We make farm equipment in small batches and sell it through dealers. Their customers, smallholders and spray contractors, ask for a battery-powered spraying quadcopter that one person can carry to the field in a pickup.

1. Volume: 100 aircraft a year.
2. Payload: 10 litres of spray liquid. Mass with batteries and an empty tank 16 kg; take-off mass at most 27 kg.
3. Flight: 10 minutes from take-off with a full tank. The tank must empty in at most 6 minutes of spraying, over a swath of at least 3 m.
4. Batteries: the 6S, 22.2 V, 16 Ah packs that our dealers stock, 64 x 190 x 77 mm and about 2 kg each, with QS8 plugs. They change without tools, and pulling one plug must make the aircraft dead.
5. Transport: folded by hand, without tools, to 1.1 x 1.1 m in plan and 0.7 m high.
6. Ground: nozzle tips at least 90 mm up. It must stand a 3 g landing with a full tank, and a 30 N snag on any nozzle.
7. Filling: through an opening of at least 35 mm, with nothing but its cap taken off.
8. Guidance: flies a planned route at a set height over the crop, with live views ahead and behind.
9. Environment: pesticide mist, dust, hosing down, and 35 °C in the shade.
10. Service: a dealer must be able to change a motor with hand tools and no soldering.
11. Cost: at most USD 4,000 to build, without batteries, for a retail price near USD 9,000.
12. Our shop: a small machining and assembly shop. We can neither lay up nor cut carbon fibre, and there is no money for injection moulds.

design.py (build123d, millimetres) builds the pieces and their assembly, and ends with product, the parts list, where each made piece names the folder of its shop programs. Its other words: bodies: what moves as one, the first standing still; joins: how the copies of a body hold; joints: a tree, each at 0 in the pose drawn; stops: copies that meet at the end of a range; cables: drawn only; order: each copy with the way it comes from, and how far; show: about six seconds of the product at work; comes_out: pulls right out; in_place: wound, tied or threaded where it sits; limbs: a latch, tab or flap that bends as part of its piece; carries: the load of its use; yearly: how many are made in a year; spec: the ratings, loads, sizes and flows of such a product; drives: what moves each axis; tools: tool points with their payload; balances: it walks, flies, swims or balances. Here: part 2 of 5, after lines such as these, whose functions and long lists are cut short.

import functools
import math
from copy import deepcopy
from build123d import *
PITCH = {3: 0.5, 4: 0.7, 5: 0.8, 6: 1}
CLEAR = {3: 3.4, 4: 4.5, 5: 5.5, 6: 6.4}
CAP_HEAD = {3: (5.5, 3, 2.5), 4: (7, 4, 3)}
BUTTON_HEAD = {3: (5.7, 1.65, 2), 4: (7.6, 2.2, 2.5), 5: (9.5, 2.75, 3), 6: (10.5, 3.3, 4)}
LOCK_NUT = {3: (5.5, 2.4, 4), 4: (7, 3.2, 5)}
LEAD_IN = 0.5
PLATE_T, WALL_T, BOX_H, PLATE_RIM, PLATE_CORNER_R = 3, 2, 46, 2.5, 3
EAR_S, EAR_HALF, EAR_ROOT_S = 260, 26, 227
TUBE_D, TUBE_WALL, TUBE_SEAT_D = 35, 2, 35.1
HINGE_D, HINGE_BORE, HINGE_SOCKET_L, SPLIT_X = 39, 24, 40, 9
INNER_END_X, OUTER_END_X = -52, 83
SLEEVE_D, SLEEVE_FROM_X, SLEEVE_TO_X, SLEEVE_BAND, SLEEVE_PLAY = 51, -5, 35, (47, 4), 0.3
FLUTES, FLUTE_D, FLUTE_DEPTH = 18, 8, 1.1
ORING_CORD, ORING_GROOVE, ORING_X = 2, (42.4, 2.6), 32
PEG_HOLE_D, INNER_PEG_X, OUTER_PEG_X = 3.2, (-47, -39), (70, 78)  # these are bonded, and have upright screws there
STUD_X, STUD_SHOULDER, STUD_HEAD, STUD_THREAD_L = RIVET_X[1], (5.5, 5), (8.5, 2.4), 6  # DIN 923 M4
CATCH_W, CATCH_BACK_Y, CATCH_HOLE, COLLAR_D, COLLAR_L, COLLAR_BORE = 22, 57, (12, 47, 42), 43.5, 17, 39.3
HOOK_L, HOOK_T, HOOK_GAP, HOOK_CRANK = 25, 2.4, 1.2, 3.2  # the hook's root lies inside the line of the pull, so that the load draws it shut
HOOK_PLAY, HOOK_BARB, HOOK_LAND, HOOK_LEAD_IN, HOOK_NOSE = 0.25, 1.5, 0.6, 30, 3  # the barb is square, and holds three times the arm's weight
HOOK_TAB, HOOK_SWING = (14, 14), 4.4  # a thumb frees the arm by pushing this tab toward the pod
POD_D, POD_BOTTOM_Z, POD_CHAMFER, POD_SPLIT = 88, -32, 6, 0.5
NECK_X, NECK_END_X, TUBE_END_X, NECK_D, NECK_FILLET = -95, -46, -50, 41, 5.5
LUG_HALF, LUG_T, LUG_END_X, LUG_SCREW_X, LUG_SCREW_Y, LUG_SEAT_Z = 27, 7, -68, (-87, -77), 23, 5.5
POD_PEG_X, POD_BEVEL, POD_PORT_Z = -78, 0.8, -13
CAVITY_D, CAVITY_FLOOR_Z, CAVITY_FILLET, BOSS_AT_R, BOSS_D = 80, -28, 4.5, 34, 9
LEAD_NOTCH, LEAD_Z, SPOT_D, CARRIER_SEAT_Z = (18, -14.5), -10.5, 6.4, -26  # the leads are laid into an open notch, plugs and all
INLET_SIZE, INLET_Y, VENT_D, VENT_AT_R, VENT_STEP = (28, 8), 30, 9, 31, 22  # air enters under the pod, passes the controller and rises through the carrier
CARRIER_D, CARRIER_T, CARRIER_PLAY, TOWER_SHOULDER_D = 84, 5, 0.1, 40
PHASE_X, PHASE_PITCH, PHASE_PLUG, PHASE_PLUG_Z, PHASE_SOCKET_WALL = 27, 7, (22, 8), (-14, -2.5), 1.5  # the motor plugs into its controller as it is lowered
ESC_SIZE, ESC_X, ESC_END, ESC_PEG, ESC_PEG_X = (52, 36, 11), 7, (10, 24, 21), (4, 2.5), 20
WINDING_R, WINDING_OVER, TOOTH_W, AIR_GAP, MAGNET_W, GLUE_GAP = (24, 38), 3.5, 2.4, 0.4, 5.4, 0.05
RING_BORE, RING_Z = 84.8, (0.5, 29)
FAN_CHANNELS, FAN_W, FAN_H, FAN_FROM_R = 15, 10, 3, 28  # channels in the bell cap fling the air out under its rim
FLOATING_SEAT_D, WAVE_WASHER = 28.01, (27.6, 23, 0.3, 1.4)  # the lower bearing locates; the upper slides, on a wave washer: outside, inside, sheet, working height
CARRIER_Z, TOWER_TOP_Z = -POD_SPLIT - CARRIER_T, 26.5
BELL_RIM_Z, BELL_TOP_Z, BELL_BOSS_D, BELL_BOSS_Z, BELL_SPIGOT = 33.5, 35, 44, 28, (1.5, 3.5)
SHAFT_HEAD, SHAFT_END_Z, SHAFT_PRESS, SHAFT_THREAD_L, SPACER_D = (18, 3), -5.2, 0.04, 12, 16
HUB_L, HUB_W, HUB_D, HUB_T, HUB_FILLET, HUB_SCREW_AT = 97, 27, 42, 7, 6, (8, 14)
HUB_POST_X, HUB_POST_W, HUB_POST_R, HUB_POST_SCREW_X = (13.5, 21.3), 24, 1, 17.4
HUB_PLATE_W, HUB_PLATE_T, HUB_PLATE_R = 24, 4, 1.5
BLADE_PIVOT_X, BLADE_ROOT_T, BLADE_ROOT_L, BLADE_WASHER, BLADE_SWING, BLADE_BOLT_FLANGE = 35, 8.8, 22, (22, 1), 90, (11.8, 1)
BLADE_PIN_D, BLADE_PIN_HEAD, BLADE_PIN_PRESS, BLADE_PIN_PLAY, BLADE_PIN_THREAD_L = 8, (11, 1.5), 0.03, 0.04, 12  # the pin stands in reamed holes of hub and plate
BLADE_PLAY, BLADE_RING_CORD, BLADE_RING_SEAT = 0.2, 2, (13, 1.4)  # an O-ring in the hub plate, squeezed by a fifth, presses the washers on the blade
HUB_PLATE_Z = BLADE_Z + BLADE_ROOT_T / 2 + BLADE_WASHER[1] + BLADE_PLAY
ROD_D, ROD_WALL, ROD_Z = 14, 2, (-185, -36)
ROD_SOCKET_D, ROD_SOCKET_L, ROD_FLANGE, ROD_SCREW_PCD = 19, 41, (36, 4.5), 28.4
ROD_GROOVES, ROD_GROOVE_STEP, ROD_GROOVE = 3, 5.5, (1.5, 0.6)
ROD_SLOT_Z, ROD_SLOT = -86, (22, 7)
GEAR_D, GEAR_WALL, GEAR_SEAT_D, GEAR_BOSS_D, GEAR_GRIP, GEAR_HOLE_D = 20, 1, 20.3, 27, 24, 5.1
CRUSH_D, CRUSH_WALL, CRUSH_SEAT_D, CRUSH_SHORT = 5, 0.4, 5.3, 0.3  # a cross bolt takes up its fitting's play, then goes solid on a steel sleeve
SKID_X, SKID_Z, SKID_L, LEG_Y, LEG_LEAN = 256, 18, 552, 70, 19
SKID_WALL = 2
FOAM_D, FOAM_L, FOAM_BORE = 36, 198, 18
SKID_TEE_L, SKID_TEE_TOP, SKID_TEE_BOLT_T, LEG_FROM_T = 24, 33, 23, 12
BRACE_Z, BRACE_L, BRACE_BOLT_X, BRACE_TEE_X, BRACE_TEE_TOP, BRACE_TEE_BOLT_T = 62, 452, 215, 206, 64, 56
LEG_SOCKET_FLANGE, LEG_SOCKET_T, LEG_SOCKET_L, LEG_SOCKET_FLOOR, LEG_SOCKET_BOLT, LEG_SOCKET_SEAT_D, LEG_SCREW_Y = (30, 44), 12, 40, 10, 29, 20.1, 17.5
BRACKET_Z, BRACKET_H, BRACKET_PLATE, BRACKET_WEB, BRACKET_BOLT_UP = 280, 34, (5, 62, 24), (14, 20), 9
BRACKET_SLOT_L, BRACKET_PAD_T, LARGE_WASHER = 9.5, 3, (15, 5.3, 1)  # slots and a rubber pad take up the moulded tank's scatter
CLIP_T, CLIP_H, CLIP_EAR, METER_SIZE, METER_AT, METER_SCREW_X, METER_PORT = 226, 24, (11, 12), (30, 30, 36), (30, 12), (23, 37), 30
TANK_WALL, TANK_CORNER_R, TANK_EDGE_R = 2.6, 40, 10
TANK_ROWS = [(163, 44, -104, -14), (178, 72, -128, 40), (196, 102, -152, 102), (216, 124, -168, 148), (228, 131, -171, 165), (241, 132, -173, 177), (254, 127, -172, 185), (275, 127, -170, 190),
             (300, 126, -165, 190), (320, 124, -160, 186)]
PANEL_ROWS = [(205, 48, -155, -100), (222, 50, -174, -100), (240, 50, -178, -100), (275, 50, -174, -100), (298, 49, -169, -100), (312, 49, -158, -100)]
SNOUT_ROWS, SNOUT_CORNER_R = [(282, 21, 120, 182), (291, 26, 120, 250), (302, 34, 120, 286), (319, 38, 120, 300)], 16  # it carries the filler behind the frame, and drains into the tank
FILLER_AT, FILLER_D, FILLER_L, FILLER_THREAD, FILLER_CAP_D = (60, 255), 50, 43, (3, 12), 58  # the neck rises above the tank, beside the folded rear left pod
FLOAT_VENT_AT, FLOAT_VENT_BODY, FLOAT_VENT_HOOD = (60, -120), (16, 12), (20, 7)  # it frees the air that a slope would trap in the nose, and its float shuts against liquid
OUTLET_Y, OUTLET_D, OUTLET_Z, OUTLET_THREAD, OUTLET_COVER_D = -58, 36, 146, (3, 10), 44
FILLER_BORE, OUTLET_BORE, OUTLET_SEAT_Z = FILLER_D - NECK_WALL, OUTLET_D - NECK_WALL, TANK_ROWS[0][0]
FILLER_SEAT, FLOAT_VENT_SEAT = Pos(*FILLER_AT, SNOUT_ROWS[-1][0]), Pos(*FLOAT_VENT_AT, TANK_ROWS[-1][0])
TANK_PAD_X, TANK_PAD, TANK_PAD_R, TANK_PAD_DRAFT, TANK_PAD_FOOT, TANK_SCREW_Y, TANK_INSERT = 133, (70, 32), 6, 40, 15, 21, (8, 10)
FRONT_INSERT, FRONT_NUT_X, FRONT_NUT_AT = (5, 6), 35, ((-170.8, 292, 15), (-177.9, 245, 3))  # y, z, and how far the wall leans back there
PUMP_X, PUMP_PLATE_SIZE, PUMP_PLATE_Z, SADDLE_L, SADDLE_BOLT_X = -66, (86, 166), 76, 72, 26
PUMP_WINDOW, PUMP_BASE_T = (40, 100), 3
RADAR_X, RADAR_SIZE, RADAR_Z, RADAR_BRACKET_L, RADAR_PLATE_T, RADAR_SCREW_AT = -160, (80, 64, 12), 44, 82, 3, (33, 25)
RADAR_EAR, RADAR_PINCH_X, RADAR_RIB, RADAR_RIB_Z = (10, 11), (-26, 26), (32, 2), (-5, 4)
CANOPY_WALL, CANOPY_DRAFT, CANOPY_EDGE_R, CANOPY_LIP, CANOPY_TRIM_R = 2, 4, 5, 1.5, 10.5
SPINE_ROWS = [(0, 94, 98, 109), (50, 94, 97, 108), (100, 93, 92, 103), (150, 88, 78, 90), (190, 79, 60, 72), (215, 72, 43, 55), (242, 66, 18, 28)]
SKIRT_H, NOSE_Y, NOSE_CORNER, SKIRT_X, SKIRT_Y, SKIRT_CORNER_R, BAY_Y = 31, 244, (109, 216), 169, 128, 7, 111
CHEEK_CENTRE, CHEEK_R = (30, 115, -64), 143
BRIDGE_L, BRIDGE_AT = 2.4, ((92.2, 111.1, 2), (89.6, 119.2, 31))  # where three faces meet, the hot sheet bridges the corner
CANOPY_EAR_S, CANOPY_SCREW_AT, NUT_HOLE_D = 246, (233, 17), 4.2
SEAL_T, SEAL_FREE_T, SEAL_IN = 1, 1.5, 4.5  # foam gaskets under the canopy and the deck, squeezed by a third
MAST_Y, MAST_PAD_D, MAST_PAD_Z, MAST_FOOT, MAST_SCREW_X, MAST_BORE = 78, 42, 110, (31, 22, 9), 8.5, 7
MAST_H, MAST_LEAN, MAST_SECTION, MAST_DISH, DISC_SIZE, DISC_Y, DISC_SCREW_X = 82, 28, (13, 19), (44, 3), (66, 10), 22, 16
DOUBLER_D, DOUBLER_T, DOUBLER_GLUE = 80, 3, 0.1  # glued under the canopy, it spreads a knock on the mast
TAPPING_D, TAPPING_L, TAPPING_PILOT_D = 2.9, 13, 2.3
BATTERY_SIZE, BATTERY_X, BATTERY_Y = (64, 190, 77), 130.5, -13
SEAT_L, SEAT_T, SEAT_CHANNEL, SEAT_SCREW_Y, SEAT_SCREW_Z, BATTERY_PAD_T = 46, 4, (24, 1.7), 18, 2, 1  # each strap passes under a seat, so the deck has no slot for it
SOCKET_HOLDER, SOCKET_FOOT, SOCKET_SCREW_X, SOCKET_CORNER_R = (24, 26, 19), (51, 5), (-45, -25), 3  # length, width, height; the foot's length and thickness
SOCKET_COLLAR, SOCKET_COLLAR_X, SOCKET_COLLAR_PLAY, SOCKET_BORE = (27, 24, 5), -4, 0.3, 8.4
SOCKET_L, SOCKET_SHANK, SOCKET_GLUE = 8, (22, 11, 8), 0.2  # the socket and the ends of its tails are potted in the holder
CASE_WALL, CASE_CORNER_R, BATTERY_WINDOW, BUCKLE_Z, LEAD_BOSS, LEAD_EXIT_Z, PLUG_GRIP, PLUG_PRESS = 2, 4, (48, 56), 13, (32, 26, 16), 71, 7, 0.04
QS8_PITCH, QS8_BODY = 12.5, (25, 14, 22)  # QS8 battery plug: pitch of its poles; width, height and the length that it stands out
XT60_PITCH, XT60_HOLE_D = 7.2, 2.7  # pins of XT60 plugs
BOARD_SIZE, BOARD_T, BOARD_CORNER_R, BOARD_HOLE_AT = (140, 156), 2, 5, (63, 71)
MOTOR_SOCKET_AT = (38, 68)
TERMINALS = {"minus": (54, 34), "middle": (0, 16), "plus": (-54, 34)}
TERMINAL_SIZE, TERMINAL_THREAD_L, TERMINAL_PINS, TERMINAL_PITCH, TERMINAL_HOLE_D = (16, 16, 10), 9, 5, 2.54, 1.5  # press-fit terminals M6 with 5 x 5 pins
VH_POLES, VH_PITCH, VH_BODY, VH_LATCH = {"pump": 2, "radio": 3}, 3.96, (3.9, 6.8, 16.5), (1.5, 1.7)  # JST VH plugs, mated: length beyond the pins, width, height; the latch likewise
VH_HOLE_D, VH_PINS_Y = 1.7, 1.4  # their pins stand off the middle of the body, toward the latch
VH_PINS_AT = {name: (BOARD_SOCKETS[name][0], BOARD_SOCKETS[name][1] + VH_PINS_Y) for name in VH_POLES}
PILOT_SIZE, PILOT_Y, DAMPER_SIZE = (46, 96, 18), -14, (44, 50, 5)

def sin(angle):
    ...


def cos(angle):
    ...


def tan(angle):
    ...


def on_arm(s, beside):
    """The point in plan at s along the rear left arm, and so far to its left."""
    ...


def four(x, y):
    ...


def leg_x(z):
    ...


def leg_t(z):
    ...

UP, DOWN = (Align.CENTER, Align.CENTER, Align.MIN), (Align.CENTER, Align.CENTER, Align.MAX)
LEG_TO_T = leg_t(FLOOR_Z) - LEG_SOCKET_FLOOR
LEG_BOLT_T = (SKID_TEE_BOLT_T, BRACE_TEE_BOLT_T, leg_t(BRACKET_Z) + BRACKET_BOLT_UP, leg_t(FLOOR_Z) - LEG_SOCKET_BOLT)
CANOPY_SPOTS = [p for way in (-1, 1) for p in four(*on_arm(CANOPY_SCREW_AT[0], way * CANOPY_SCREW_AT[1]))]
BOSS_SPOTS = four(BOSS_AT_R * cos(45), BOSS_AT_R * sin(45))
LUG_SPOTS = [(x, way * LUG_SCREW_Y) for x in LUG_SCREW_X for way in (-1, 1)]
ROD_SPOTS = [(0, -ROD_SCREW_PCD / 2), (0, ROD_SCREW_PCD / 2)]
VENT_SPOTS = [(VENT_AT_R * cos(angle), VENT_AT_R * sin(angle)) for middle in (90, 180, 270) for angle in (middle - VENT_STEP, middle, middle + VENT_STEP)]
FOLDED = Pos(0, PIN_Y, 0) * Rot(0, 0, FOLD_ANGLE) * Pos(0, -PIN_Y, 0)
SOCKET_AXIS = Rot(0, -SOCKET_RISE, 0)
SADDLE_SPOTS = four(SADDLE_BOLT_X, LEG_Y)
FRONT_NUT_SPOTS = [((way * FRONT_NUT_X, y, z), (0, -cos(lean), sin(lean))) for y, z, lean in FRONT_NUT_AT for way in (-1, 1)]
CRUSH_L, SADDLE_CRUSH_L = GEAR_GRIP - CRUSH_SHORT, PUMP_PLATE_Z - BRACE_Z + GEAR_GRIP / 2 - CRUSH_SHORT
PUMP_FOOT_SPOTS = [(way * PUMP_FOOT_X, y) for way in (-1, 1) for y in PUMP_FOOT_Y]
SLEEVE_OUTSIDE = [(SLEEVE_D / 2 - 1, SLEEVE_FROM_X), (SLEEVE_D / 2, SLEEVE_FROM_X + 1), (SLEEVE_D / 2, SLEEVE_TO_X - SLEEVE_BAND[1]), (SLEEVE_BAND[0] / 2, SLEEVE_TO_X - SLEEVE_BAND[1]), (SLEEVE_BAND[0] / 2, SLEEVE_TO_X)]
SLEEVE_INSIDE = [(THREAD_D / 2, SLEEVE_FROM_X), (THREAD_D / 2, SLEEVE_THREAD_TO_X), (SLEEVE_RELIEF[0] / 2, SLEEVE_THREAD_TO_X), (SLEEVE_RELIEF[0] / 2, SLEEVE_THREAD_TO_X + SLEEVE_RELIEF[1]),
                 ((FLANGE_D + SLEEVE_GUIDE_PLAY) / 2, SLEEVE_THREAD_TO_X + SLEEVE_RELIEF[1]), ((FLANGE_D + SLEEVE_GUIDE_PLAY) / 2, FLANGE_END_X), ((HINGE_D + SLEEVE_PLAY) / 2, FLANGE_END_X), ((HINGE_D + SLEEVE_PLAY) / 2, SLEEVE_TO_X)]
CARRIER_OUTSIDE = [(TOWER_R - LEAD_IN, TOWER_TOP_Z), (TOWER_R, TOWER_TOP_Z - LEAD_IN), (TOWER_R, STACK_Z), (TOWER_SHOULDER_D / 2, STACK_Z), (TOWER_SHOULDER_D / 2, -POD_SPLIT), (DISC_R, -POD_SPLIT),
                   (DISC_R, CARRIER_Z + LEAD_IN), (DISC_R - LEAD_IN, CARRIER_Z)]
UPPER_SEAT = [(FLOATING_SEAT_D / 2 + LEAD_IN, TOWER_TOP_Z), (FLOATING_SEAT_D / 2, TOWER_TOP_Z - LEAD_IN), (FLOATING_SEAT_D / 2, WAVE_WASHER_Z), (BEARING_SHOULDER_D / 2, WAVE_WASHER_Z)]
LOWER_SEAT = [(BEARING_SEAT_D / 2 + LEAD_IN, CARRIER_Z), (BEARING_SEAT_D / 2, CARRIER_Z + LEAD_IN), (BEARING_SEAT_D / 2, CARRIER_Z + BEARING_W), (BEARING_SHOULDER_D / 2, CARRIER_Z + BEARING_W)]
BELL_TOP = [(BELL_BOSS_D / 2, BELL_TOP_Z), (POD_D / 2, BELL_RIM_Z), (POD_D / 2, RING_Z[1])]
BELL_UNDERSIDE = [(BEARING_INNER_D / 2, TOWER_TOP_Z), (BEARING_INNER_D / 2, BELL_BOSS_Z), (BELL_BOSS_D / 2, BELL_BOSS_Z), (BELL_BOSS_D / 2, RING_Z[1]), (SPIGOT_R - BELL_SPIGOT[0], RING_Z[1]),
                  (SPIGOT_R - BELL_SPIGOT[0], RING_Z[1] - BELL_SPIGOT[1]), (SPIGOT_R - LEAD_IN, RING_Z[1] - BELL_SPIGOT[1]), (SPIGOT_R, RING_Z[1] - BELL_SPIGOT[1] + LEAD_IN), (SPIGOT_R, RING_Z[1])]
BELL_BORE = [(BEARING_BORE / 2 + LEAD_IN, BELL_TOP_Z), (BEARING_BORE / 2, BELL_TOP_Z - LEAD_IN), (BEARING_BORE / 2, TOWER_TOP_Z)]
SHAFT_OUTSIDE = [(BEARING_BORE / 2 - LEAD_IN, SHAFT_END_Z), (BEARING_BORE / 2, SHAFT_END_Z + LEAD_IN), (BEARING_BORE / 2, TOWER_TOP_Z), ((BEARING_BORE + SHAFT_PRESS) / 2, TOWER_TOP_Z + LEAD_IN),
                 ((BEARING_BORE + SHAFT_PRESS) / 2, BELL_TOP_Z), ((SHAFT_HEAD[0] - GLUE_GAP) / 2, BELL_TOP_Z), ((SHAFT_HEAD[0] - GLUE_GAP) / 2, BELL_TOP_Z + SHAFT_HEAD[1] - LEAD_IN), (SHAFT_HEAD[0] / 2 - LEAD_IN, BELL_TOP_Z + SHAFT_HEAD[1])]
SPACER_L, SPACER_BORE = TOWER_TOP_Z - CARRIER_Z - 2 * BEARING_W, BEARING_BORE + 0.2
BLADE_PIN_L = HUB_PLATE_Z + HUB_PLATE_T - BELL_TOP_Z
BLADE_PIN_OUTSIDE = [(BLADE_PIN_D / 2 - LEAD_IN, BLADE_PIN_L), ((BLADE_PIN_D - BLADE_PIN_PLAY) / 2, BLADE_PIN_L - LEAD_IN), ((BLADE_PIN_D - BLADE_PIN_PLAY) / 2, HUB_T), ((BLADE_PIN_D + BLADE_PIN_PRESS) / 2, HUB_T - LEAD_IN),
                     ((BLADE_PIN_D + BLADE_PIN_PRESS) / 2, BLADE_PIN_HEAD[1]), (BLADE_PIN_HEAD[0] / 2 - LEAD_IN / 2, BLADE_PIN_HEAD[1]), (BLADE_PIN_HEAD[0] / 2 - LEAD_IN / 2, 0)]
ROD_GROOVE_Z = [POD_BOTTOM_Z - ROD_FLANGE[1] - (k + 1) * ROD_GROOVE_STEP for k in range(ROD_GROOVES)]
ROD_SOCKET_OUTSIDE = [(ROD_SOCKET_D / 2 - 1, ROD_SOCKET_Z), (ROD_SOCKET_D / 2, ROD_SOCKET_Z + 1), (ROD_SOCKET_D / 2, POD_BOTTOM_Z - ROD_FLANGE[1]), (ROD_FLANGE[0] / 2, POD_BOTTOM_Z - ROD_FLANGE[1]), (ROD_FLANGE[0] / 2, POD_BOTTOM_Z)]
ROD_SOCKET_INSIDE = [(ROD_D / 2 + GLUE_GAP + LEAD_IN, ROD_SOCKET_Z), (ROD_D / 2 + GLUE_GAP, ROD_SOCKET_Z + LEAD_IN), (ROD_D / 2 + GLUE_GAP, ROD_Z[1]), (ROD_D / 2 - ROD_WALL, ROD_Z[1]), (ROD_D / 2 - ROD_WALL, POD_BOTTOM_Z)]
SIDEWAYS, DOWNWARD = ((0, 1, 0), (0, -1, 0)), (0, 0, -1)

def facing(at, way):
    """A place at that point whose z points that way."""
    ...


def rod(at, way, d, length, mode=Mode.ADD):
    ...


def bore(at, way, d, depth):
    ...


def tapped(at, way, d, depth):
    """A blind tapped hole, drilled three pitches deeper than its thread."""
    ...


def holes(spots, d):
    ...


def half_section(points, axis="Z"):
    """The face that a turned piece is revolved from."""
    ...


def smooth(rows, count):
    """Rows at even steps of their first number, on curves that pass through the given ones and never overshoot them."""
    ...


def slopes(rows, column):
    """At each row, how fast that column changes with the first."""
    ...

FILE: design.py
def make_lock_sleeve():
    with BuildPart() as sleeve:
        revolve(half_section(SLEEVE_OUTSIDE + SLEEVE_INSIDE[::-1], "X"), Axis.X)
        bore((ORING_X - ORING_GROOVE[1] / 2, 0, 0), (1, 0, 0), *ORING_GROOVE)
        with BuildSketch(Plane.YZ.offset(SLEEVE_FROM_X)):
            with PolarLocations((SLEEVE_D + FLUTE_D) / 2 - FLUTE_DEPTH, FLUTES):
                Circle(FLUTE_D / 2)
        extrude(amount=SLEEVE_TO_X - SLEEVE_FROM_X, mode=Mode.SUBTRACT)
    return sleeve.part


STUD_UNDER_Y = HINGE_D / 2 + STUD_SHOULDER[1]
ANVIL_Y, HOOK_X, HOOK_ROOT_Y = STUD_UNDER_Y + STUD_HEAD[1], STUD_X + STUD_HEAD[0] / 2 + HOOK_PLAY, STUD_UNDER_Y + HOOK_L
HOOK_ROOT_X = HOOK_X - HOOK_CRANK


def make_fold_catch():
    unfolded = FOLDED.inverse()
    feet = [tuple((unfolded * Pos(INNER_END_X + x, HINGE_D / 2 - 3)).position)[:2] for x in (0, COLLAR_L)]
    heels = [tuple((unfolded * Pos(INNER_END_X + x, COLLAR_D / 2 + 1)).position)[:2] for x in (0, COLLAR_L)]
    barb_x, barb_y, knee_y, slit_x = HOOK_X - HOOK_BARB, STUD_UNDER_Y - HOOK_PLAY, ANVIL_Y + HOOK_PLAY, HOOK_ROOT_X - HOOK_GAP
    tip_y = barb_y - HOOK_LAND - HOOK_NOSE
    hook = [(HOOK_ROOT_X, HOOK_ROOT_Y), (HOOK_X, knee_y), (HOOK_X, barb_y), (barb_x, barb_y), (barb_x, barb_y - HOOK_LAND), (barb_x + HOOK_NOSE * tan(HOOK_LEAD_IN), tip_y),
            (HOOK_X + HOOK_T, tip_y), (HOOK_X + HOOK_T, knee_y), (HOOK_ROOT_X + HOOK_T, HOOK_ROOT_Y)]
    with BuildPart() as catch:
        with BuildSketch() as arm:
            Polygon(heels[0], *feet, heels[1], (STUD_X - STUD_HEAD[0] / 2 - 1, ANVIL_Y), (slit_x, ANVIL_Y), (slit_x, HOOK_ROOT_Y), *hook, (HOOK_ROOT_X + HOOK_T, CATCH_BACK_Y), align=None)
            fillet(arm.vertices().group_by(Axis.Y)[-1], HOOK_T)
            holes([(slit_x + HOOK_GAP / 2, HOOK_ROOT_Y)], HOOK_GAP)
            holes([CATCH_HOLE[1:]], CATCH_HOLE[0])
        extrude(amount=CATCH_W / 2, both=True)
        with BuildSketch():
            Polygon(*hook, align=None)
            with Locations((HOOK_X, tip_y)):
                Rectangle(CATCH_W, HOOK_TAB[0], align=(Align.CENTER, Align.MIN), mode=Mode.INTERSECT)
        extrude(amount=CATCH_W / 2 + HOOK_TAB[1], dir=(0, 0, 1))
        with Locations(unfolded):
            rod((INNER_END_X, 0, 0), (1, 0, 0), COLLAR_D, COLLAR_L)
            bore((INNER_END_X - 1, 0, 0), (1, 0, 0), COLLAR_BORE, COLLAR_L + 2)
            for x in INNER_PEG_X:
                bore((x, 0, 0), (0, 0, 1), CLEAR[3], COLLAR_D)
    return catch.part


# ---------------------------------------------------------------- pods


def neck_section(way):
    """Half of the tube clamp with its lugs, seen along the arm: way is 1 for the upper half, -1 for the lower."""
    with BuildSketch() as section:
        Circle(NECK_D / 2)
        Rectangle(2 * LUG_HALF, 2 * (POD_SPLIT + LUG_T))
        fillet(section.vertices().filter_by(lambda v: abs(v.X) < NECK_D / 2), NECK_FILLET)
        with Locations((0, way * (POD_SPLIT + NECK_D / 2))):
            Rectangle(POD_D, NECK_D, mode=Mode.INTERSECT)
    return section.sketch


def tray_outline():
    with BuildSketch() as outline:
        Circle(POD_D / 2)
        Rectangle(-NECK_X, NECK_D, align=(Align.MAX, Align.CENTER))
        with Locations((NECK_X, 0)):
            Rectangle(LUG_END_X - NECK_X, 2 * LUG_HALF, align=(Align.MIN, Align.CENTER))
        fillet(outline.vertices().filter_by(lambda v: abs(abs(v.Y) - NECK_D / 2) < 0.01), NECK_FILLET)
    return outline.sketch


def tray_cavity():
    with BuildSketch() as cavity:
        Circle(CAVITY_D / 2)
        with PolarLocations(BOSS_AT_R + BOSS_D, 4, start_angle=45):
            SlotCenterToCenter(2 * BOSS_D, BOSS_D, mode=Mode.SUBTRACT)
        fillet(cavity.vertices().filter_by(lambda v: abs(math.hypot(v.X, v.Y) - CAVITY_D / 2) < 0.01 and abs(v.Y) > 1), CAVITY_FILLET)
    return cavity.sketch


def tray_inlets():
    with BuildSketch() as inlets:
        with Locations((0, -INLET_Y), (0, INLET_Y)):
            SlotOverall(*INLET_SIZE)
    return inlets.sketch


def phase_outline(grow):
    with BuildSketch() as outline:
        with Locations((PHASE_X, 0)):
            SlotOverall(PHASE_PLUG[0] + 2 * grow, PHASE_PLUG[1] + 2 * grow, rotation=90)
    return outline.sketch


def make_pod_tray():
    with BuildPart() as tray:
        with Locations((0, 0, POD_BOTTOM_Z)):
            Cylinder(POD_D / 2, -POD_BOTTOM_Z - NECK_D / 2, align=UP)
        chamfer(tray.edges().group_by(Axis.Z)[0], POD_CHAMFER)
        with BuildSketch(Plane.XY.offset(-NECK_D / 2)):
            add(tray_outline())
        extrude(amount=NECK_D / 2 - POD_SPLIT)
        chamfer(tray.edges().group_by(Axis.Z)[-1], POD_BEVEL)
        with BuildSketch(Plane.YZ.offset(NECK_X)):
            Circle(POD_D / 2)
            add(neck_section(-1), mode=Mode.SUBTRACT)
        extrude(amount=NECK_END_X - NECK_X, mode=Mode.SUBTRACT)
        bore((NECK_X, 0, 0), (1, 0, 0), TUBE_D, TUBE_END_X - NECK_X)
        bore((0, 0, 0), DOWNWARD, CARRIER_D, -CARRIER_Z)
        extrude(tray_cavity(), amount=-CAVITY_FLOOR_Z, dir=DOWNWARD, mode=Mode.SUBTRACT)
        with Locations((TUBE_END_X, 0, LEAD_NOTCH[1])):
            Box(POD_D / 4, LEAD_NOTCH[0], -LEAD_NOTCH[1], align=(Align.MIN, Align.CENTER, Align.MIN), mode=Mode.SUBTRACT)
        extrude(tray_inlets(), amount=-POD_BOTTOM_Z, dir=DOWNWARD, mode=Mode.SUBTRACT)
        for way in (-1, 1):
            bore((ESC_X + way * ESC_PEG_X, 0, CAVITY_FLOOR_Z), DOWNWARD, *ESC_PEG)
        bore((0, 0, POD_PORT_Z), (1, 0, 0), 3, POD_D)  # a screw shuts the port through which the controller's button is pressed
        for x, y in BOSS_SPOTS:
            bore((x, y, 0), DOWNWARD, CLEAR[3], -POD_BOTTOM_Z)
            bore((x, y, CARRIER_SEAT_Z), DOWNWARD, SPOT_D, -POD_BOTTOM_Z)
        for x, y in LUG_SPOTS + ROD_SPOTS:
            bore((x, y, 0), DOWNWARD, 3, -POD_BOTTOM_Z)
    return tray.part


def make_pod_cap():
    with BuildPart() as cap:
        with BuildSketch(Plane.YZ.offset(NECK_X)):
            add(neck_section(1))
        extrude(amount=NECK_END_X - NECK_X, dir=(1, 0, 0))
        with BuildSketch(Plane.YZ.offset(LUG_END_X)):
            Circle(POD_D / 2)
            Circle(NECK_D / 2, mode=Mode.SUBTRACT)
        extrude(amount=POD_D, mode=Mode.SUBTRACT)
        bore((NECK_X, 0, 0), (1, 0, 0), TUBE_D, TUBE_END_X - NECK_X)
        for x, y in LUG_SPOTS:
            bore((x, y, 0), (0, 0, 1), CLEAR[3], NECK_D)
            bore((x, y, LUG_SEAT_Z), (0, 0, 1), SPOT_D, NECK_D)
        bore((POD_PEG_X, 0, 0), (0, 0, 1), 3, NECK_D)
    return cap.part

def make_stator_carrier():
    with BuildPart() as carrier:
        revolve(half_section(CARRIER_OUTSIDE + LOWER_SEAT + UPPER_SEAT[::-1]), Axis.Z)
        for x, y in BOSS_SPOTS:
            bore((x, y, 0), DOWNWARD, 3, -CARRIER_Z)
        for x, y in VENT_SPOTS:
            bore((x, y, 0), DOWNWARD, VENT_D, -CARRIER_Z)
        extrude(phase_outline(2 * GLUE_GAP), amount=-CARRIER_Z, dir=DOWNWARD, mode=Mode.SUBTRACT)
    return carrier.part


def make_bell_cap():
    with BuildPart() as cap:
        revolve(half_section(BELL_TOP + BELL_UNDERSIDE[::-1] + BELL_BORE[::-1]), Axis.Z)
        for x, y in four(*HUB_SCREW_AT):
            bore((x, y, BELL_TOP_Z), DOWNWARD, 4, BELL_TOP_Z)
        with BuildSketch(Plane.XY.offset(RING_Z[1] + FAN_H)):
            with PolarLocations(FAN_FROM_R + POD_D / 8, FAN_CHANNELS):
                SlotCenterToCenter(POD_D / 4, FAN_W)
        extrude(amount=-FAN_H - BELL_SPIGOT[1], mode=Mode.SUBTRACT)
    return cap.part


def make_motor_shaft():
    with BuildPart() as shaft:
        revolve(half_section([(0, SHAFT_END_Z), *SHAFT_OUTSIDE, (0, SHAFT_OUTSIDE[-1][1])]), Axis.Z)
        tapped((0, 0, SHAFT_END_Z), (0, 0, 1), 5, SHAFT_THREAD_L)
    return shaft.part


def make_bearing_spacer():
    with BuildPart() as spacer:
        Cylinder(SPACER_D / 2, SPACER_L, align=UP)
        Cylinder(SPACER_BORE / 2, SPACER_L, align=UP, mode=Mode.SUBTRACT)
    return spacer.part


def hub_outline():
    with BuildSketch() as outline:
        SlotOverall(HUB_L, HUB_W)
        Circle(HUB_D / 2)
        fillet(outline.vertices().filter_by(lambda v: abs(v.X) < HUB_D / 2), HUB_FILLET)
    return outline.sketch


def hub_posts():
    """The posts carry the upper plate and stop the blades at a quarter turn."""
    with BuildSketch() as posts:
        with Locations((-HUB_POST_SCREW_X, 0), (HUB_POST_SCREW_X, 0)):
            RectangleRounded(HUB_POST_X[1] - HUB_POST_X[0], HUB_POST_W, HUB_POST_R)
    return posts.sketch


def make_hub():
    top = HUB_PLATE_Z - BELL_TOP_Z
    with BuildPart() as hub:
        extrude(hub_outline(), amount=HUB_T)
        extrude(hub_posts(), amount=top)
        bore((0, 0, 0), (0, 0, 1), SHAFT_HEAD[0], HUB_T)
        for x, y in four(*HUB_SCREW_AT):
            bore((x, y, 0), (0, 0, 1), CLEAR[4], HUB_T)
        for way in (-1, 1):
            bore((way * BLADE_PIVOT_X, 0, 0), (0, 0, 1), BLADE_PIN_D, HUB_T)
            bore((way * BLADE_PIVOT_X, 0, 0), (0, 0, 1), *BLADE_PIN_HEAD)
            tapped((way * HUB_POST_SCREW_X, 0, top), DOWNWARD, 3, 8)
    return hub.part


def make_blade_pin():
    with BuildPart() as pin:
        revolve(half_section([(0, BLADE_PIN_L), *BLADE_PIN_OUTSIDE, (0, 0)]), Axis.Z)
        bore((0, 0, BLADE_PIN_L), DOWNWARD, 5, BLADE_PIN_THREAD_L)
        bore((0, 0, BLADE_PIN_L), DOWNWARD, 5 - PITCH[5], BLADE_PIN_L)
    return pin.part


def make_hub_plate():
    with BuildPart() as plate:
        with BuildSketch():
            SlotOverall(HUB_L, HUB_PLATE_W)
            holes([(-BLADE_PIVOT_X, 0), (BLADE_PIVOT_X, 0)], BLADE_PIN_D)
            holes([(-HUB_POST_SCREW_X, 0), (HUB_POST_SCREW_X, 0)], CLEAR[3])
            holes([(0, 0)], HUB_PLATE_W / 2)
        extrude(amount=HUB_PLATE_T)
        fillet(plate.faces().sort_by(Axis.Z)[-1].outer_wire().edges(), HUB_PLATE_R)
        for way in (-1, 1):
            bore((way * BLADE_PIVOT_X, 0, 0), (0, 0, 1), *BLADE_RING_SEAT)
    return plate.part


def make_rod_socket():
    with BuildPart() as socket:
        revolve(half_section(ROD_SOCKET_OUTSIDE + ROD_SOCKET_INSIDE[::-1]), Axis.Z)
        with Locations(*((0, 0, z) for z in ROD_GROOVE_Z)):
            add(ring(ROD_FLANGE[0], ROD_SOCKET_D - 2 * ROD_GROOVE[1], ROD_GROOVE[0]), mode=Mode.SUBTRACT)
        for x, y in ROD_SPOTS:
            bore((x, y, POD_BOTTOM_Z), DOWNWARD, CLEAR[3], ROD_FLANGE[1])
    return socket.part


def make_drop_rod():
    with BuildPart() as drop:
        with BuildSketch(Plane.XY.offset(ROD_Z[0])):
            Circle(ROD_D / 2)
            Circle(ROD_D / 2 - ROD_WALL, mode=Mode.SUBTRACT)
        extrude(amount=ROD_Z[1] - ROD_Z[0])
        with BuildSketch(Plane.YZ):
            with Locations((0, ROD_SLOT_Z)):
                SlotOverall(*ROD_SLOT, rotation=90)  # the hose enters here
        extrude(amount=-ROD_D, mode=Mode.SUBTRACT)
    return drop.part


# ---------------------------------------------------------------- landing gear


def gear_tube(at, way, length, wall=GEAR_WALL):
    rod(at, way, GEAR_D, length)
    bore(at, way, GEAR_D - 2 * wall, length)


def cross_hole(at, way, d=GEAR_HOLE_D):
    bore(Vector(at) - Vector(way) * GEAR_GRIP, way, d, 2 * GEAR_GRIP)


def cross_bolt_seats(at, way):
    """The hole of a cross bolt, with flats for its head and nut."""
    cross_hole(at, way, CRUSH_SEAT_D)
    for side in (-1, 1):
        bore(Vector(at) + Vector(way) * (side * GEAR_GRIP / 2), Vector(way) * side, 10, GEAR_GRIP)


def make_leg():
    with BuildPart() as leg:
        gear_tube((0, 0, LEG_FROM_T), (0, 0, 1), LEG_TO_T - LEG_FROM_T)
        for t in LEG_BOLT_T:
            cross_hole((0, 0, t), (0, 1, 0))
    return leg.part


def make_skid():
    with BuildPart() as skid:
        gear_tube((0, -SKID_L / 2, 0), (0, 1, 0), SKID_L, SKID_WALL)
        for way in (-1, 1):
            cross_hole((0, way * LEG_Y, 0), (1, 0, 0))
    return skid.part


def make_brace():
    with BuildPart() as brace:
        gear_tube((-BRACE_L / 2, 0, 0), (1, 0, 0), BRACE_L)
        for way in (-1, 1):
            cross_hole((way * BRACE_BOLT_X, 0, 0), (0, 1, 0))
            cross_hole((PUMP_X + way * SADDLE_BOLT_X, 0, 0), (0, 0, 1))
    return brace.part


def crush_sleeve(length):
    with BuildPart() as sleeve:
        Cylinder(CRUSH_D / 2, length)
        Cylinder(CRUSH_D / 2 - CRUSH_WALL, length, mode=Mode.SUBTRACT)
    return sleeve.part


def make_crush_sleeve():
    return crush_sleeve(CRUSH_L)


def make_saddle_sleeve():
    return crush_sleeve(SADDLE_CRUSH_L)


def make_skid_sleeve():
    with BuildPart() as sleeve:
        Cylinder(FOAM_D / 2, FOAM_L, align=UP)
        Cylinder(FOAM_BORE / 2, FOAM_L, align=UP, mode=Mode.SUBTRACT)
    return sleeve.part


def make_skid_tee():
    with BuildPart() as tee:
        rod((0, -SKID_TEE_L / 2, 0), (0, 1, 0), GEAR_BOSS_D + 1, SKID_TEE_L)
        Cylinder(GEAR_BOSS_D / 2, SKID_TEE_TOP, align=UP)
        Box(2 * GEAR_BOSS_D, SKID_TEE_L, 3 * SKID_TEE_TOP, mode=Mode.INTERSECT)
        bore((0, -SKID_TEE_L, 0), (0, 1, 0), GEAR_SEAT_D, 2 * SKID_TEE_L)
        bore((0, 0, LEG_FROM_T), (0, 0, 1), GEAR_SEAT_D, SKID_TEE_TOP)
        cross_bolt_seats((0, 0, 0), (1, 0, 0))
        cross_bolt_seats((0, 0, SKID_TEE_BOLT_T), (0, 1, 0))
    return tee.part


def make_brace_tee():
    centre, inward, x = Vector(0, 0, leg_t(BRACE_Z)), Vector(-cos(LEG_LEAN), 0, sin(LEG_LEAN)), leg_x(BRACE_Z)
    with BuildPart() as tee:
        rod(centre, inward, GEAR_BOSS_D - 1, x - BRACE_TEE_X)
        rod((0, 0, SKID_TEE_TOP), (0, 0, 1), GEAR_BOSS_D, BRACE_TEE_TOP - SKID_TEE_TOP)
        split(bisect_by=Plane.XY.offset(SKID_TEE_TOP))
        bore((0, 0, 0), (0, 0, 1), GEAR_SEAT_D, 2 * BRACE_TEE_TOP)
        bore(centre + inward * (x - BRACE_L / 2), inward, GEAR_SEAT_D, GEAR_BOSS_D)
        cross_bolt_seats((0, 0, BRACE_TEE_BOLT_T), (0, 1, 0))
        cross_bolt_seats(centre + inward * (x - BRACE_BOLT_X), (0, 1, 0))
    return tee.part


def leg_socket_boss():
    with BuildSketch() as boss:
        Circle(GEAR_BOSS_D / 2)
        Rectangle(2 * GEAR_BOSS_D, GEAR_GRIP, mode=Mode.INTERSECT)
    return boss.sketch


def leg_socket_flange():
    with BuildSketch() as flange:
        RectangleRounded(*LEG_SOCKET_FLANGE, 4)
    return flange.sketch


def make_leg_socket():
    """The leg runs down -z; the slanted top lies against the lower plate."""
    upright = Vector(sin(LEG_LEAN), 0, cos(LEG_LEAN))
    with BuildPart() as socket:
        extrude(leg_socket_flange(), amount=LEG_SOCKET_T, both=True)
        extrude(leg_socket_boss(), amount=LEG_SOCKET_L, dir=DOWNWARD)
        split(bisect_by=Plane((0, 0, 0), z_dir=upright), keep=Keep.BOTTOM)
        bore((0, 0, -LEG_SOCKET_FLOOR), DOWNWARD, LEG_SOCKET_SEAT_D, LEG_SOCKET_L)
        cross_hole((0, 0, -LEG_SOCKET_BOLT), (0, 1, 0), GEAR_HOLE_D)
        for way in (-1, 1):
            bore((0, way * LEG_SCREW_Y, 0), -upright, 4, 2 * LEG_SOCKET_T)
    return socket.part


def bracket_face():
    with BuildSketch() as face:
        RectangleRounded(*BRACKET_PLATE[1:], 6)
        with Locations((-TANK_SCREW_Y, 0), (TANK_SCREW_Y, 0)):
            SlotOverall(BRACKET_SLOT_L, CLEAR[5], mode=Mode.SUBTRACT)
    return face.sketch


def make_bracket_pad():
    with BuildPart() as pad:
        extrude(bracket_face(), amount=BRACKET_PAD_T)
    return pad.part


def make_tank_bracket():
    """The origin lies on the leg's axis, and the tank toward -x."""
    up_leg, reach = Vector(-sin(LEG_LEAN), 0, cos(LEG_LEAN)), leg_x(BRACKET_Z) - TANK_PAD_X - BRACKET_PAD_T
    with BuildPart() as bracket:
        with BuildSketch(Plane.YZ.offset(-reach)):
            add(bracket_face())
        extrude(amount=BRACKET_PLATE[0])
        with BuildSketch(Plane.YZ.offset(-reach)):
            RectangleRounded(*BRACKET_WEB, 3)
        extrude(amount=reach)
        rod(up_leg * (-BRACKET_H / 2), up_leg, GEAR_BOSS_D, BRACKET_H)
        bore(up_leg * -BRACKET_H, up_leg, GEAR_SEAT_D, 2 * BRACKET_H)
        cross_bolt_seats(up_leg * BRACKET_BOLT_UP, (0, 1, 0))
    return bracket.part


def make_meter_clip():
    back = METER_AT[1] - METER_SIZE[1] / 2
    with BuildPart() as clip:
        with BuildSketch():
            Circle(GEAR_BOSS_D / 2)
            with Locations((0, back)):
                Rectangle(METER_AT[0] + METER_SIZE[0] / 2, 4, align=(Align.MIN, Align.MAX))
            Rectangle(GEAR_D / 2 + CLIP_EAR[1], CLIP_EAR[0], align=(Align.MAX, Align.CENTER))
            Circle(LEG_SOCKET_SEAT_D / 2, mode=Mode.SUBTRACT)
            Rectangle(GEAR_BOSS_D, 1.5, align=(Align.MAX, Align.CENTER), mode=Mode.SUBTRACT)
        extrude(amount=CLIP_H / 2, both=True)
        cross_hole((-GEAR_BOSS_D / 2 - 4, 0, 0), (0, 1, 0), CLEAR[3])
        for x in METER_SCREW_X:
            cross_hole((x, 0, 0), (0, 1, 0), CLEAR[3])
    return clip.part


def make_pump_saddle():
    top = PUMP_PLATE_Z - BRACE_Z
    with BuildPart() as saddle:
        with BuildSketch(Plane.YZ) as section:
            with Locations((0, top)):
                Rectangle(GEAR_BOSS_D, top + GEAR_GRIP / 2, align=(Align.CENTER, Align.MAX))
            fillet(section.vertices().group_by(Axis.Y)[0], 8)
            Circle(GEAR_SEAT_D / 2, mode=Mode.SUBTRACT)
        extrude(amount=SADDLE_L / 2, both=True)
        Box(2 * SADDLE_BOLT_X - 20, 2 * GEAR_BOSS_D, GEAR_BOSS_D, align=DOWN, mode=Mode.SUBTRACT)
        for way in (-1, 1):
            cross_hole((way * SADDLE_BOLT_X, 0, 0), (0, 0, 1), CRUSH_SEAT_D)
    return saddle.part


def make_pump_plate():
    with BuildPart() as plate:
        with BuildSketch():
            RectangleRounded(*PUMP_PLATE_SIZE, 8)
            RectangleRounded(*PUMP_WINDOW, 8, mode=Mode.SUBTRACT)
            holes(SADDLE_SPOTS + PUMP_FOOT_SPOTS, CLEAR[4])
        extrude(amount=PLATE_T)
    return plate.part


def make_radar_bracket():
    drop = BRACE_Z - RADAR_Z
    with BuildPart() as bracket:
        with BuildSketch(Plane.YZ):
            Circle(GEAR_BOSS_D / 2 + 1)
            Rectangle(GEAR_BOSS_D - 3, drop, align=(Align.CENTER, Align.MAX))
            Rectangle(RADAR_EAR[0], GEAR_D / 2 + RADAR_EAR[1] + 1, align=(Align.CENTER, Align.MIN))
            with Locations(*((0, z) for z in RADAR_RIB_Z)):
                SlotOverall(*RADAR_RIB)
            Circle(LEG_SOCKET_SEAT_D / 2, mode=Mode.SUBTRACT)
            Rectangle(1.5, GEAR_BOSS_D, align=(Align.CENTER, Align.MIN), mode=Mode.SUBTRACT)
        extrude(amount=RADAR_BRACKET_L / 2, both=True)
        with BuildSketch(Plane.XY.offset(-drop)):
            RectangleRounded(RADAR_BRACKET_L, RADAR_SIZE[1], 5)
            holes(four(*RADAR_SCREW_AT), CLEAR[3])
        extrude(amount=RADAR_PLATE_T)
        for x in RADAR_PINCH_X:
            cross_hole((x, 0, GEAR_BOSS_D / 2 + 4), (0, 1, 0), CLEAR[3])
    return bracket.part


# ---------------------------------------------------------------- tank


def tank_loft(rows, count, corner_r, inset, edge_r=None):
    """A body through level sections at even steps along its flank; inset gives the room inside it."""
    steps = [math.hypot(b[0] - a[0], max(abs(v - u) for u, v in zip(a[1:], b[1:]))) for a, b in zip(rows, rows[1:])]
    rows = [row[1:] for row in smooth([(sum(steps[:k]), *row) for k, row in enumerate(rows)], count)]
    with BuildPart() as body:
        for k, ((z, half, front, rear), *leans) in enumerate(zip(rows, *(slopes(rows, column) for column in (1, 2, 3)))):
            mean = (leans[0] - leans[1] + leans[2]) / 3
            lift = inset * (1 if k == 0 else -1 if k == count - 1 else mean / math.hypot(1, mean))
            half, front, rear = (v + lean * lift - way * inset * math.hypot(1, lean) for v, lean, way in zip((half, front, rear), leans, (1, -1, 1)))
            with BuildSketch(Plane.XY.offset(z + lift)):
                with Locations((0, (front + rear) / 2)):
                    RectangleRounded(2 * half, rear - front, corner_r - inset / math.hypot(1, mean))
        loft()
        if edge_r:
            fillet(body.faces().sort_by(Axis.Z)[-1].edges(), edge_r - inset)
    return body.part


def tank_pad(inset):
    """A raised seat for a bracket; its face lies at z = 0."""
    with BuildPart() as pad:
        for depth in (TANK_PAD_FOOT, inset):
            grow = depth * tan(TANK_PAD_DRAFT) - inset / cos(TANK_PAD_DRAFT)
            with BuildSketch(Plane.XY.offset(-depth)):
                RectangleRounded(TANK_PAD[0] + 2 * grow, TANK_PAD[1] + 2 * grow, TANK_EDGE_R + grow)
        loft(ruled=True)
        fillet(pad.faces().sort_by(Axis.Z)[-1].edges(), TANK_PAD_R - inset)
    return pad.part


def insert_pocket(size, inset):
    """The blind pocket of an insert, or with inset the boss that it leaves inside the tank."""
    r, depth = size[0] / 2 + inset, size[1] + inset
    with BuildPart() as pocket:
        Cylinder(r, depth, align=DOWN)
        if inset:
            fillet(pocket.edges().group_by(Axis.Z)[0], inset)
            Cone(r, r + inset + 1, inset + 1, align=DOWN)
    return pocket.part


@functools.cache
def tank_body(inset):
    """The shut tank as it leaves the mould, or with inset the room in it."""
    with BuildPart() as body:
        add(tank_loft(TANK_ROWS, 32, TANK_CORNER_R, inset, TANK_EDGE_R))
        add(tank_loft(PANEL_ROWS, 10, TANK_EDGE_R, inset))
        with Locations((FILLER_AT[0], 0, 0)):
            add(tank_loft(SNOUT_ROWS, 16, SNOUT_CORNER_R, inset, TANK_PAD_R))
        with Locations(*(Plane((x, y, BRACKET_Z), x_dir=(0, 1, 0), z_dir=(x, 0, 0)) for x, y in four(TANK_PAD_X, LEG_Y))):
            add(tank_pad(inset))
            with Locations((-TANK_SCREW_Y, 0), (TANK_SCREW_Y, 0)):
                add(insert_pocket(TANK_INSERT, inset), mode=Mode.SUBTRACT)
        with Locations(*(facing(Vector(at) + Vector(out) * LEAD_IN, out) for at, out in FRONT_NUT_SPOTS)):
            add(insert_pocket((FRONT_INSERT[0], FRONT_INSERT[1] + LEAD_IN), inset), mode=Mode.SUBTRACT)
    return body.part


def make_tank():
    with BuildPart() as tank:
        add(tank_body(0))
        add(tank_body(TANK_WALL), mode=Mode.SUBTRACT)
        with Locations(FILLER_SEAT):
            bore((0, 0, 0), DOWNWARD, FILLER_BORE, 2 * TANK_WALL)
        with Locations(FLOAT_VENT_SEAT):
            bore((0, 0, 0), DOWNWARD, FLOAT_VENT_BODY[0], 2 * TANK_WALL)
        bore((0, OUTLET_Y, OUTLET_SEAT_Z), (0, 0, 1), OUTLET_BORE, 2 * TANK_WALL)
    return tank.part


# ---------------------------------------------------------------- canopy


def skirt_plan(inset):
    x, y = NOSE_CORNER
    with BuildSketch() as plan:
        with BuildLine():
            Polyline((x, y), (SKIRT_X, SKIRT_Y), (SKIRT_X, BAY_Y), (-SKIRT_X, BAY_Y), (-SKIRT_X, SKIRT_Y), (-x, y))
            ThreePointArc((-x, y), (0, NOSE_Y), (x, y))
        make_face()
        fillet(plan.vertices(), SKIRT_CORNER_R + 2)
        if inset:
            offset(amount=-inset)
    return plan.sketch


def skirt(inset):
    with BuildPart() as body:
        for z in (0, SKIRT_H - inset):
            with BuildSketch(Plane.XY.offset(z)):
                add(skirt_plan(inset + z * tan(CANOPY_DRAFT)))
        loft(ruled=True)
        fillet(body.faces().sort_by(Axis.Z)[-1].edges(), CANOPY_EDGE_R - inset)
    return body.part


def cheek(inset):
    with BuildPart() as body:
        with Locations(CHEEK_CENTRE):
            Sphere(CHEEK_R - inset, rotation=(90, 0, 0))
        split(bisect_by=Plane((0, BAY_Y + CANOPY_EDGE_R + 1 + inset, 0), z_dir=(0, cos(CANOPY_DRAFT), -sin(CANOPY_DRAFT))))
        fillet(body.faces().filter_by(GeomType.PLANE)[0].edges(), CANOPY_EDGE_R - inset)
        split(bisect_by=Plane.XY.offset(SKIRT_H / 2))
        split(bisect_by=Plane((SPINE_ROWS[4][1], BAY_Y, 0), z_dir=(cos(10), sin(10), 0)))  # ends inside the spine
    return body.part


def spine_rows():
    return smooth([(-y, *rest) for y, *rest in SPINE_ROWS[:0:-1]] + SPINE_ROWS, 25)


def spine(inset):
    rows = spine_rows()
    with BuildPart() as body:
        for (y, half, crease, crown), lean in zip(rows, slopes(rows, 3)):
            crease, crown, half = crease - inset * math.hypot(1, lean), crown - inset * math.hypot(1, lean), half - inset
            top = half - crease * tan(CANOPY_DRAFT)
            with BuildSketch(Plane.XZ.offset(-y)) as section:
                with BuildLine():
                    Polyline((top, crease), (half, 0), (-half, 0), (-top, crease))
                    ThreePointArc((-top, crease), (0, crown), (top, crease))
                make_face()
                fillet(section.vertices().group_by(Axis.Y)[-1], CANOPY_EDGE_R - inset)
        loft()
        with BuildSketch():  # both ends stay inside the skirt
            add(skirt_plan(inset + 3))
            mirror(about=Plane.XZ)
            Rectangle(2 * SKIRT_X, 2 * SKIRT_Y)
        extrude(amount=2 * MAST_PAD_Z, both=True, mode=Mode.INTERSECT)
    return body.part


@functools.cache
def canopy_body(inset):
    """The canopy as a solid, or with inset the room under it."""
    with BuildPart() as body:
        add(skirt(inset))
        add(cheek(inset))
        add(cheek(inset).mirror(Plane.YZ))
        mirror(about=Plane.XZ)
        add(spine(inset))
        with BuildPart() as pad:
            with Locations((0, MAST_Y, MAST_PAD_Z - inset)):
                Cone(MAST_PAD_D / 2 + 6 - inset, MAST_PAD_D / 2 - 2 - inset / 2, 16, align=DOWN)
            fillet(pad.edges().group_by(Axis.Z)[-1], CANOPY_EDGE_R - inset)
    return body.part


def canopy_rim():
    """The line along which the formed sheet is trimmed."""
    x, y = NOSE_CORNER
    with BuildSketch() as rim:
        add(skirt_plan(-CANOPY_LIP))
        with BuildSketch() as ear:
            Polygon((x - 20, y), (x - 20, SKIRT_Y), (SKIRT_X, SKIRT_Y), on_arm(CANOPY_EAR_S, 1 - EAR_HALF), on_arm(CANOPY_EAR_S, EAR_HALF - 1), (x, y + 1), align=None)
            fillet(ear.vertices(), PLATE_CORNER_R)
            mirror(about=Plane.YZ)
        mirror(about=Plane.XZ)
        Rectangle(2 * (SPINE_ROWS[0][1] + CANOPY_LIP), 2 * SKIRT_Y)
        offset(amount=CANOPY_TRIM_R)
        offset(amount=-CANOPY_TRIM_R)  # the trimming cutter rounds the inside corners
    return rim.sketch


def mast_holes():
    for x, d in ((-MAST_SCREW_X, CLEAR[3]), (0, MAST_BORE), (MAST_SCREW_X, CLEAR[3])):
        bore((x, MAST_Y, MAST_PAD_Z), DOWNWARD, d, TAPPING_L)


def corner_bridge():
    with BuildPart() as bridge:
        for z, r in ((-1, BRIDGE_L + 1), (BRIDGE_L - 0.1, 0.1)):
            with BuildSketch(Plane.XY.offset(z)):
                RegularPolygon(r, 4)
        loft(ruled=True)
    return bridge.part


def make_canopy():
    with BuildPart() as canopy:
        with BuildSketch():
            add(canopy_rim())
            holes(CANOPY_SPOTS, CLEAR[3])
        extrude(amount=CANOPY_WALL, dir=(0, 0, 1))
        add(canopy_body(0))
        with Locations(*((x, y, at[2]) for at in BRIDGE_AT for x, y in four(*at[:2]))):
            add(corner_bridge())
        add(canopy_body(CANOPY_WALL), mode=Mode.SUBTRACT)
        mast_holes()
    return canopy.part


def make_canopy_gasket():
    with BuildPart() as gasket:
        with BuildSketch():
            add(canopy_rim())
            with BuildSketch(mode=Mode.SUBTRACT):
                add(skirt_plan(SEAL_IN))
                mirror(about=Plane.XZ)
                Rectangle(2 * (SPINE_ROWS[0][1] - SEAL_IN), 2 * SKIRT_Y)
            holes(CANOPY_SPOTS, CLEAR[3])
        extrude(amount=SEAL_FREE_T, dir=(0, 0, 1))
    return gasket.part


def make_mast_doubler():
    """A patch that follows the underside of the canopy."""
    with BuildPart() as doubler:
        rod((0, MAST_Y, MAST_PAD_Z), DOWNWARD, DOUBLER_D, DOUBLER_D / 2)
        for drop, mode in ((DOUBLER_GLUE, Mode.INTERSECT), (DOUBLER_GLUE + DOUBLER_T, Mode.SUBTRACT)):
            with Locations((0, 0, -drop)):
                add(deepcopy(canopy_body(CANOPY_WALL)), mode=mode)
        mast_holes()
    return doubler.part


def make_mast():
    with BuildPart() as mast:
        Cone(MAST_FOOT[0] / 2, MAST_FOOT[1] / 2, MAST_FOOT[2], align=UP)
        for y, z in ((0, 1), (MAST_LEAN, MAST_H - 1)):
            with BuildSketch(Plane.XY.offset(z)):
                with Locations((0, y)):
                    SlotOverall(*MAST_SECTION[::-1], rotation=90)
        loft()
        rod((0, DISC_Y, MAST_H), DOWNWARD, *MAST_DISH)
        for y, z in ((0, 0), (MAST_LEAN, MAST_H)):
            with BuildSketch(Plane.XY.offset(z)):
                with Locations((0, y)):
                    Circle(MAST_BORE / 2)
        loft(mode=Mode.SUBTRACT)
        for way in (-1, 1):
            bore((way * MAST_SCREW_X, 0, 0), (0, 0, 1), TAPPING_PILOT_D, MAST_FOOT[2] + 1)
            bore((way * DISC_SCREW_X, DISC_Y, MAST_H), DOWNWARD, CLEAR[3], MAST_DISH[1])
    return mast.part

def make_battery_seat():
    with BuildPart() as seat:
        with BuildSketch():
            RectangleRounded(BATTERY_SIZE[0], SEAT_L, CASE_CORNER_R)
        extrude(amount=SEAT_T)
        Box(BATTERY_SIZE[0], *SEAT_CHANNEL, align=UP, mode=Mode.SUBTRACT)
        for way in (-1, 1):
            bore((0, way * SEAT_SCREW_Y, 0), (0, 0, 1), CLEAR[3], SEAT_T)
            bore((0, way * SEAT_SCREW_Y, SEAT_SCREW_Z), (0, 0, 1), SPOT_D, SEAT_T)
    return seat.part


def make_battery_pad():
    with BuildPart() as pad:
        with BuildSketch():
            RectangleRounded(BATTERY_SIZE[0] - 2 * CASE_CORNER_R, 2 * SEAT_SCREW_Y - SPOT_D - 1, CASE_CORNER_R)
        extrude(amount=BATTERY_PAD_T)
    return pad.part


def make_socket_holder():
    """The origin lies where the socket's axis crosses the deck; +x points outboard."""
    length, width, height = SOCKET_HOLDER
    with BuildPart() as holder:
        with Locations(SOCKET_AXIS * Pos(length, 0, 0)):
            Box(2 * length, width, height, align=(Align.MAX, Align.CENTER, Align.CENTER))
        split(bisect_by=Plane.XY)
        with BuildSketch() as foot:
            Rectangle(SOCKET_FOOT[0], width, align=(Align.MAX, Align.CENTER))
            fillet(foot.vertices().group_by(Axis.X)[0], SOCKET_CORNER_R)
            holes([(x, 0) for x in SOCKET_SCREW_X], CLEAR[3])
        extrude(amount=SOCKET_FOOT[1])
        with BuildSketch():
            with Locations((SOCKET_COLLAR_X, 0)):
                RectangleRounded(*SOCKET_COLLAR[:2], SOCKET_CORNER_R)
        extrude(amount=-SOCKET_COLLAR[2])
        chamfer(holder.edges().group_by(Axis.Z)[0], LEAD_IN)
        with Locations(SOCKET_AXIS * Pos(length, 0, 0)):
            Box(SOCKET_SHANK[2] + SOCKET_GLUE, *(v + 2 * SOCKET_GLUE for v in SOCKET_SHANK[:2]), align=(Align.MAX, Align.CENTER, Align.CENTER), mode=Mode.SUBTRACT)
            for way in (-1, 1):
                bore((0, way * QS8_PITCH / 2, 0), (-1, 0, 0), SOCKET_BORE, 2 * length)
    return holder.part


def make_damping_pad():
    with BuildPart() as pad:
        with BuildSketch():
            RectangleRounded(*DAMPER_SIZE[:2], 4)
        extrude(amount=DAMPER_SIZE[2])
    return pad.part


def terminal_pins():
    return GridLocations(TERMINAL_PITCH, TERMINAL_PITCH, TERMINAL_PINS, TERMINAL_PINS)


def make_power_board():
    with BuildPart() as board:
        with BuildSketch():
            RectangleRounded(*BOARD_SIZE, BOARD_CORNER_R)
            holes(four(*BOARD_HOLE_AT), 3.2)
            holes([(x + way * XT60_PITCH / 2, y) for x, y in four(*MOTOR_SOCKET_AT) for way in (-1, 1)], XT60_HOLE_D)
            for name, poles in VH_POLES.items():
                with Locations(VH_PINS_AT[name]), GridLocations(VH_PITCH, 0, poles, 1):
                    Circle(VH_HOLE_D / 2, mode=Mode.SUBTRACT)
            with Locations(*TERMINALS.values()), terminal_pins():
                Circle(TERMINAL_HOLE_D / 2, mode=Mode.SUBTRACT)
        extrude(amount=BOARD_T)
    return board.part


# ---------------------------------------------------------------- bought fasteners


def hexagon(across_flats, z):
    with BuildSketch(Plane.XY.offset(z)) as outline:
        RegularPolygon(across_flats / 2, 6, major_radius=False)
    return outline.sketch


def ring(outside, inside, height):
    with BuildPart() as body:
        Cylinder(outside / 2, height, align=UP)
        Cylinder(inside / 2, height, align=UP, mode=Mode.SUBTRACT)
    return body.part


def dome(d, height):
    """Half the section of a button head."""
    with BuildSketch(Plane.XZ) as section:
        with BuildLine():
            Polyline((0.2 * d, height), (0, height), (0, 0), (d / 2, 0), (d / 2, 0.15 * height))
            RadiusArc((0.2 * d, height), (d / 2, 0.15 * height), 0.6 * d)
        make_face()
    return section.sketch


@functools.cache
def make_button_screw(d, length):
    head_d, head_h, key = BUTTON_HEAD[d]
    with BuildPart() as screw:
        revolve(dome(head_d, head_h), Axis.Z)
        Cylinder(d / 2, length, align=DOWN)
        extrude(hexagon(key, 0.4 * head_h), amount=head_h, mode=Mode.SUBTRACT)
    return screw.part


@functools.cache
def make_cap_screw(d, length):
    head_d, head_h, key = CAP_HEAD[d]
    with BuildPart() as screw:
        Cylinder(head_d / 2, head_h, align=UP)
        Cylinder(d / 2, length, align=DOWN)
        extrude(hexagon(key, head_h / 2), amount=head_h, mode=Mode.SUBTRACT)
    return screw.part


def make_tapping_screw():
    with BuildPart() as screw:
        revolve(half_section([(0, -TAPPING_L), (0.3, -TAPPING_L), (TAPPING_D / 2, 2.3 - TAPPING_L), (TAPPING_D / 2, 0), (2.75, 0), (2.75, 1.4), (1.8, 2.4), (0, 2.4)]), Axis.Z)
    return screw.part


def make_blade_bolt():
    with BuildPart() as bolt:
        Cylinder(BLADE_BOLT_FLANGE[0] / 2, BLADE_BOLT_FLANGE[1], align=UP)
        revolve(dome(*BUTTON_HEAD[5][:2]), Axis.Z)
        Cylinder(2.5, 8, align=DOWN)
        extrude(hexagon(BUTTON_HEAD[5][2], 1), amount=3, mode=Mode.SUBTRACT)
    return bolt.part


def make_catch_stud():
    """The origin lies under the shoulder."""
    with BuildPart() as stud:
        rod((0, 0, STUD_SHOULDER[1]), (0, 0, 1), *STUD_HEAD)
        fillet(stud.edges().group_by(Axis.Z)[-1], STUD_HEAD[1] / 2)
        rod((0, 0, 0), (0, 0, 1), *STUD_SHOULDER)
        rod((0, 0, 0), DOWNWARD, 4, STUD_THREAD_L)
        with Locations((0, 0, STUD_SHOULDER[1] + STUD_HEAD[1])):
            Box(1.2, STUD_HEAD[0], STUD_HEAD[1], mode=Mode.SUBTRACT)
    return stud.part


def make_wave_washer():
    outside, inside, sheet, height = WAVE_WASHER
    wave = (height - sheet) / 2
    rims = [Edge.make_spline([(d / 2 * cos(a), d / 2 * sin(a), wave + wave * cos(3 * a)) for a in range(0, 360, 10)], periodic=True) for d in (inside, outside)]
    with BuildPart() as washer:
        extrude(Face.make_surface_from_curves(*rims), amount=sheet, dir=(0, 0, 1))
    return washer.part


@functools.cache
def make_lock_nut(d):
    width, thread, height = LOCK_NUT[d]
    with BuildPart() as nut:
        extrude(hexagon(width, 0), amount=thread)
        Cylinder(0.45 * width, height, align=UP)
        Cylinder(d / 2, height, align=UP, mode=Mode.SUBTRACT)
    return nut.part


def make_plain_nut(d, width, height):
    with BuildPart() as nut:
        extrude(hexagon(width, 0), amount=height)
        Cylinder(d / 2, height, align=UP, mode=Mode.SUBTRACT)
    return nut.part
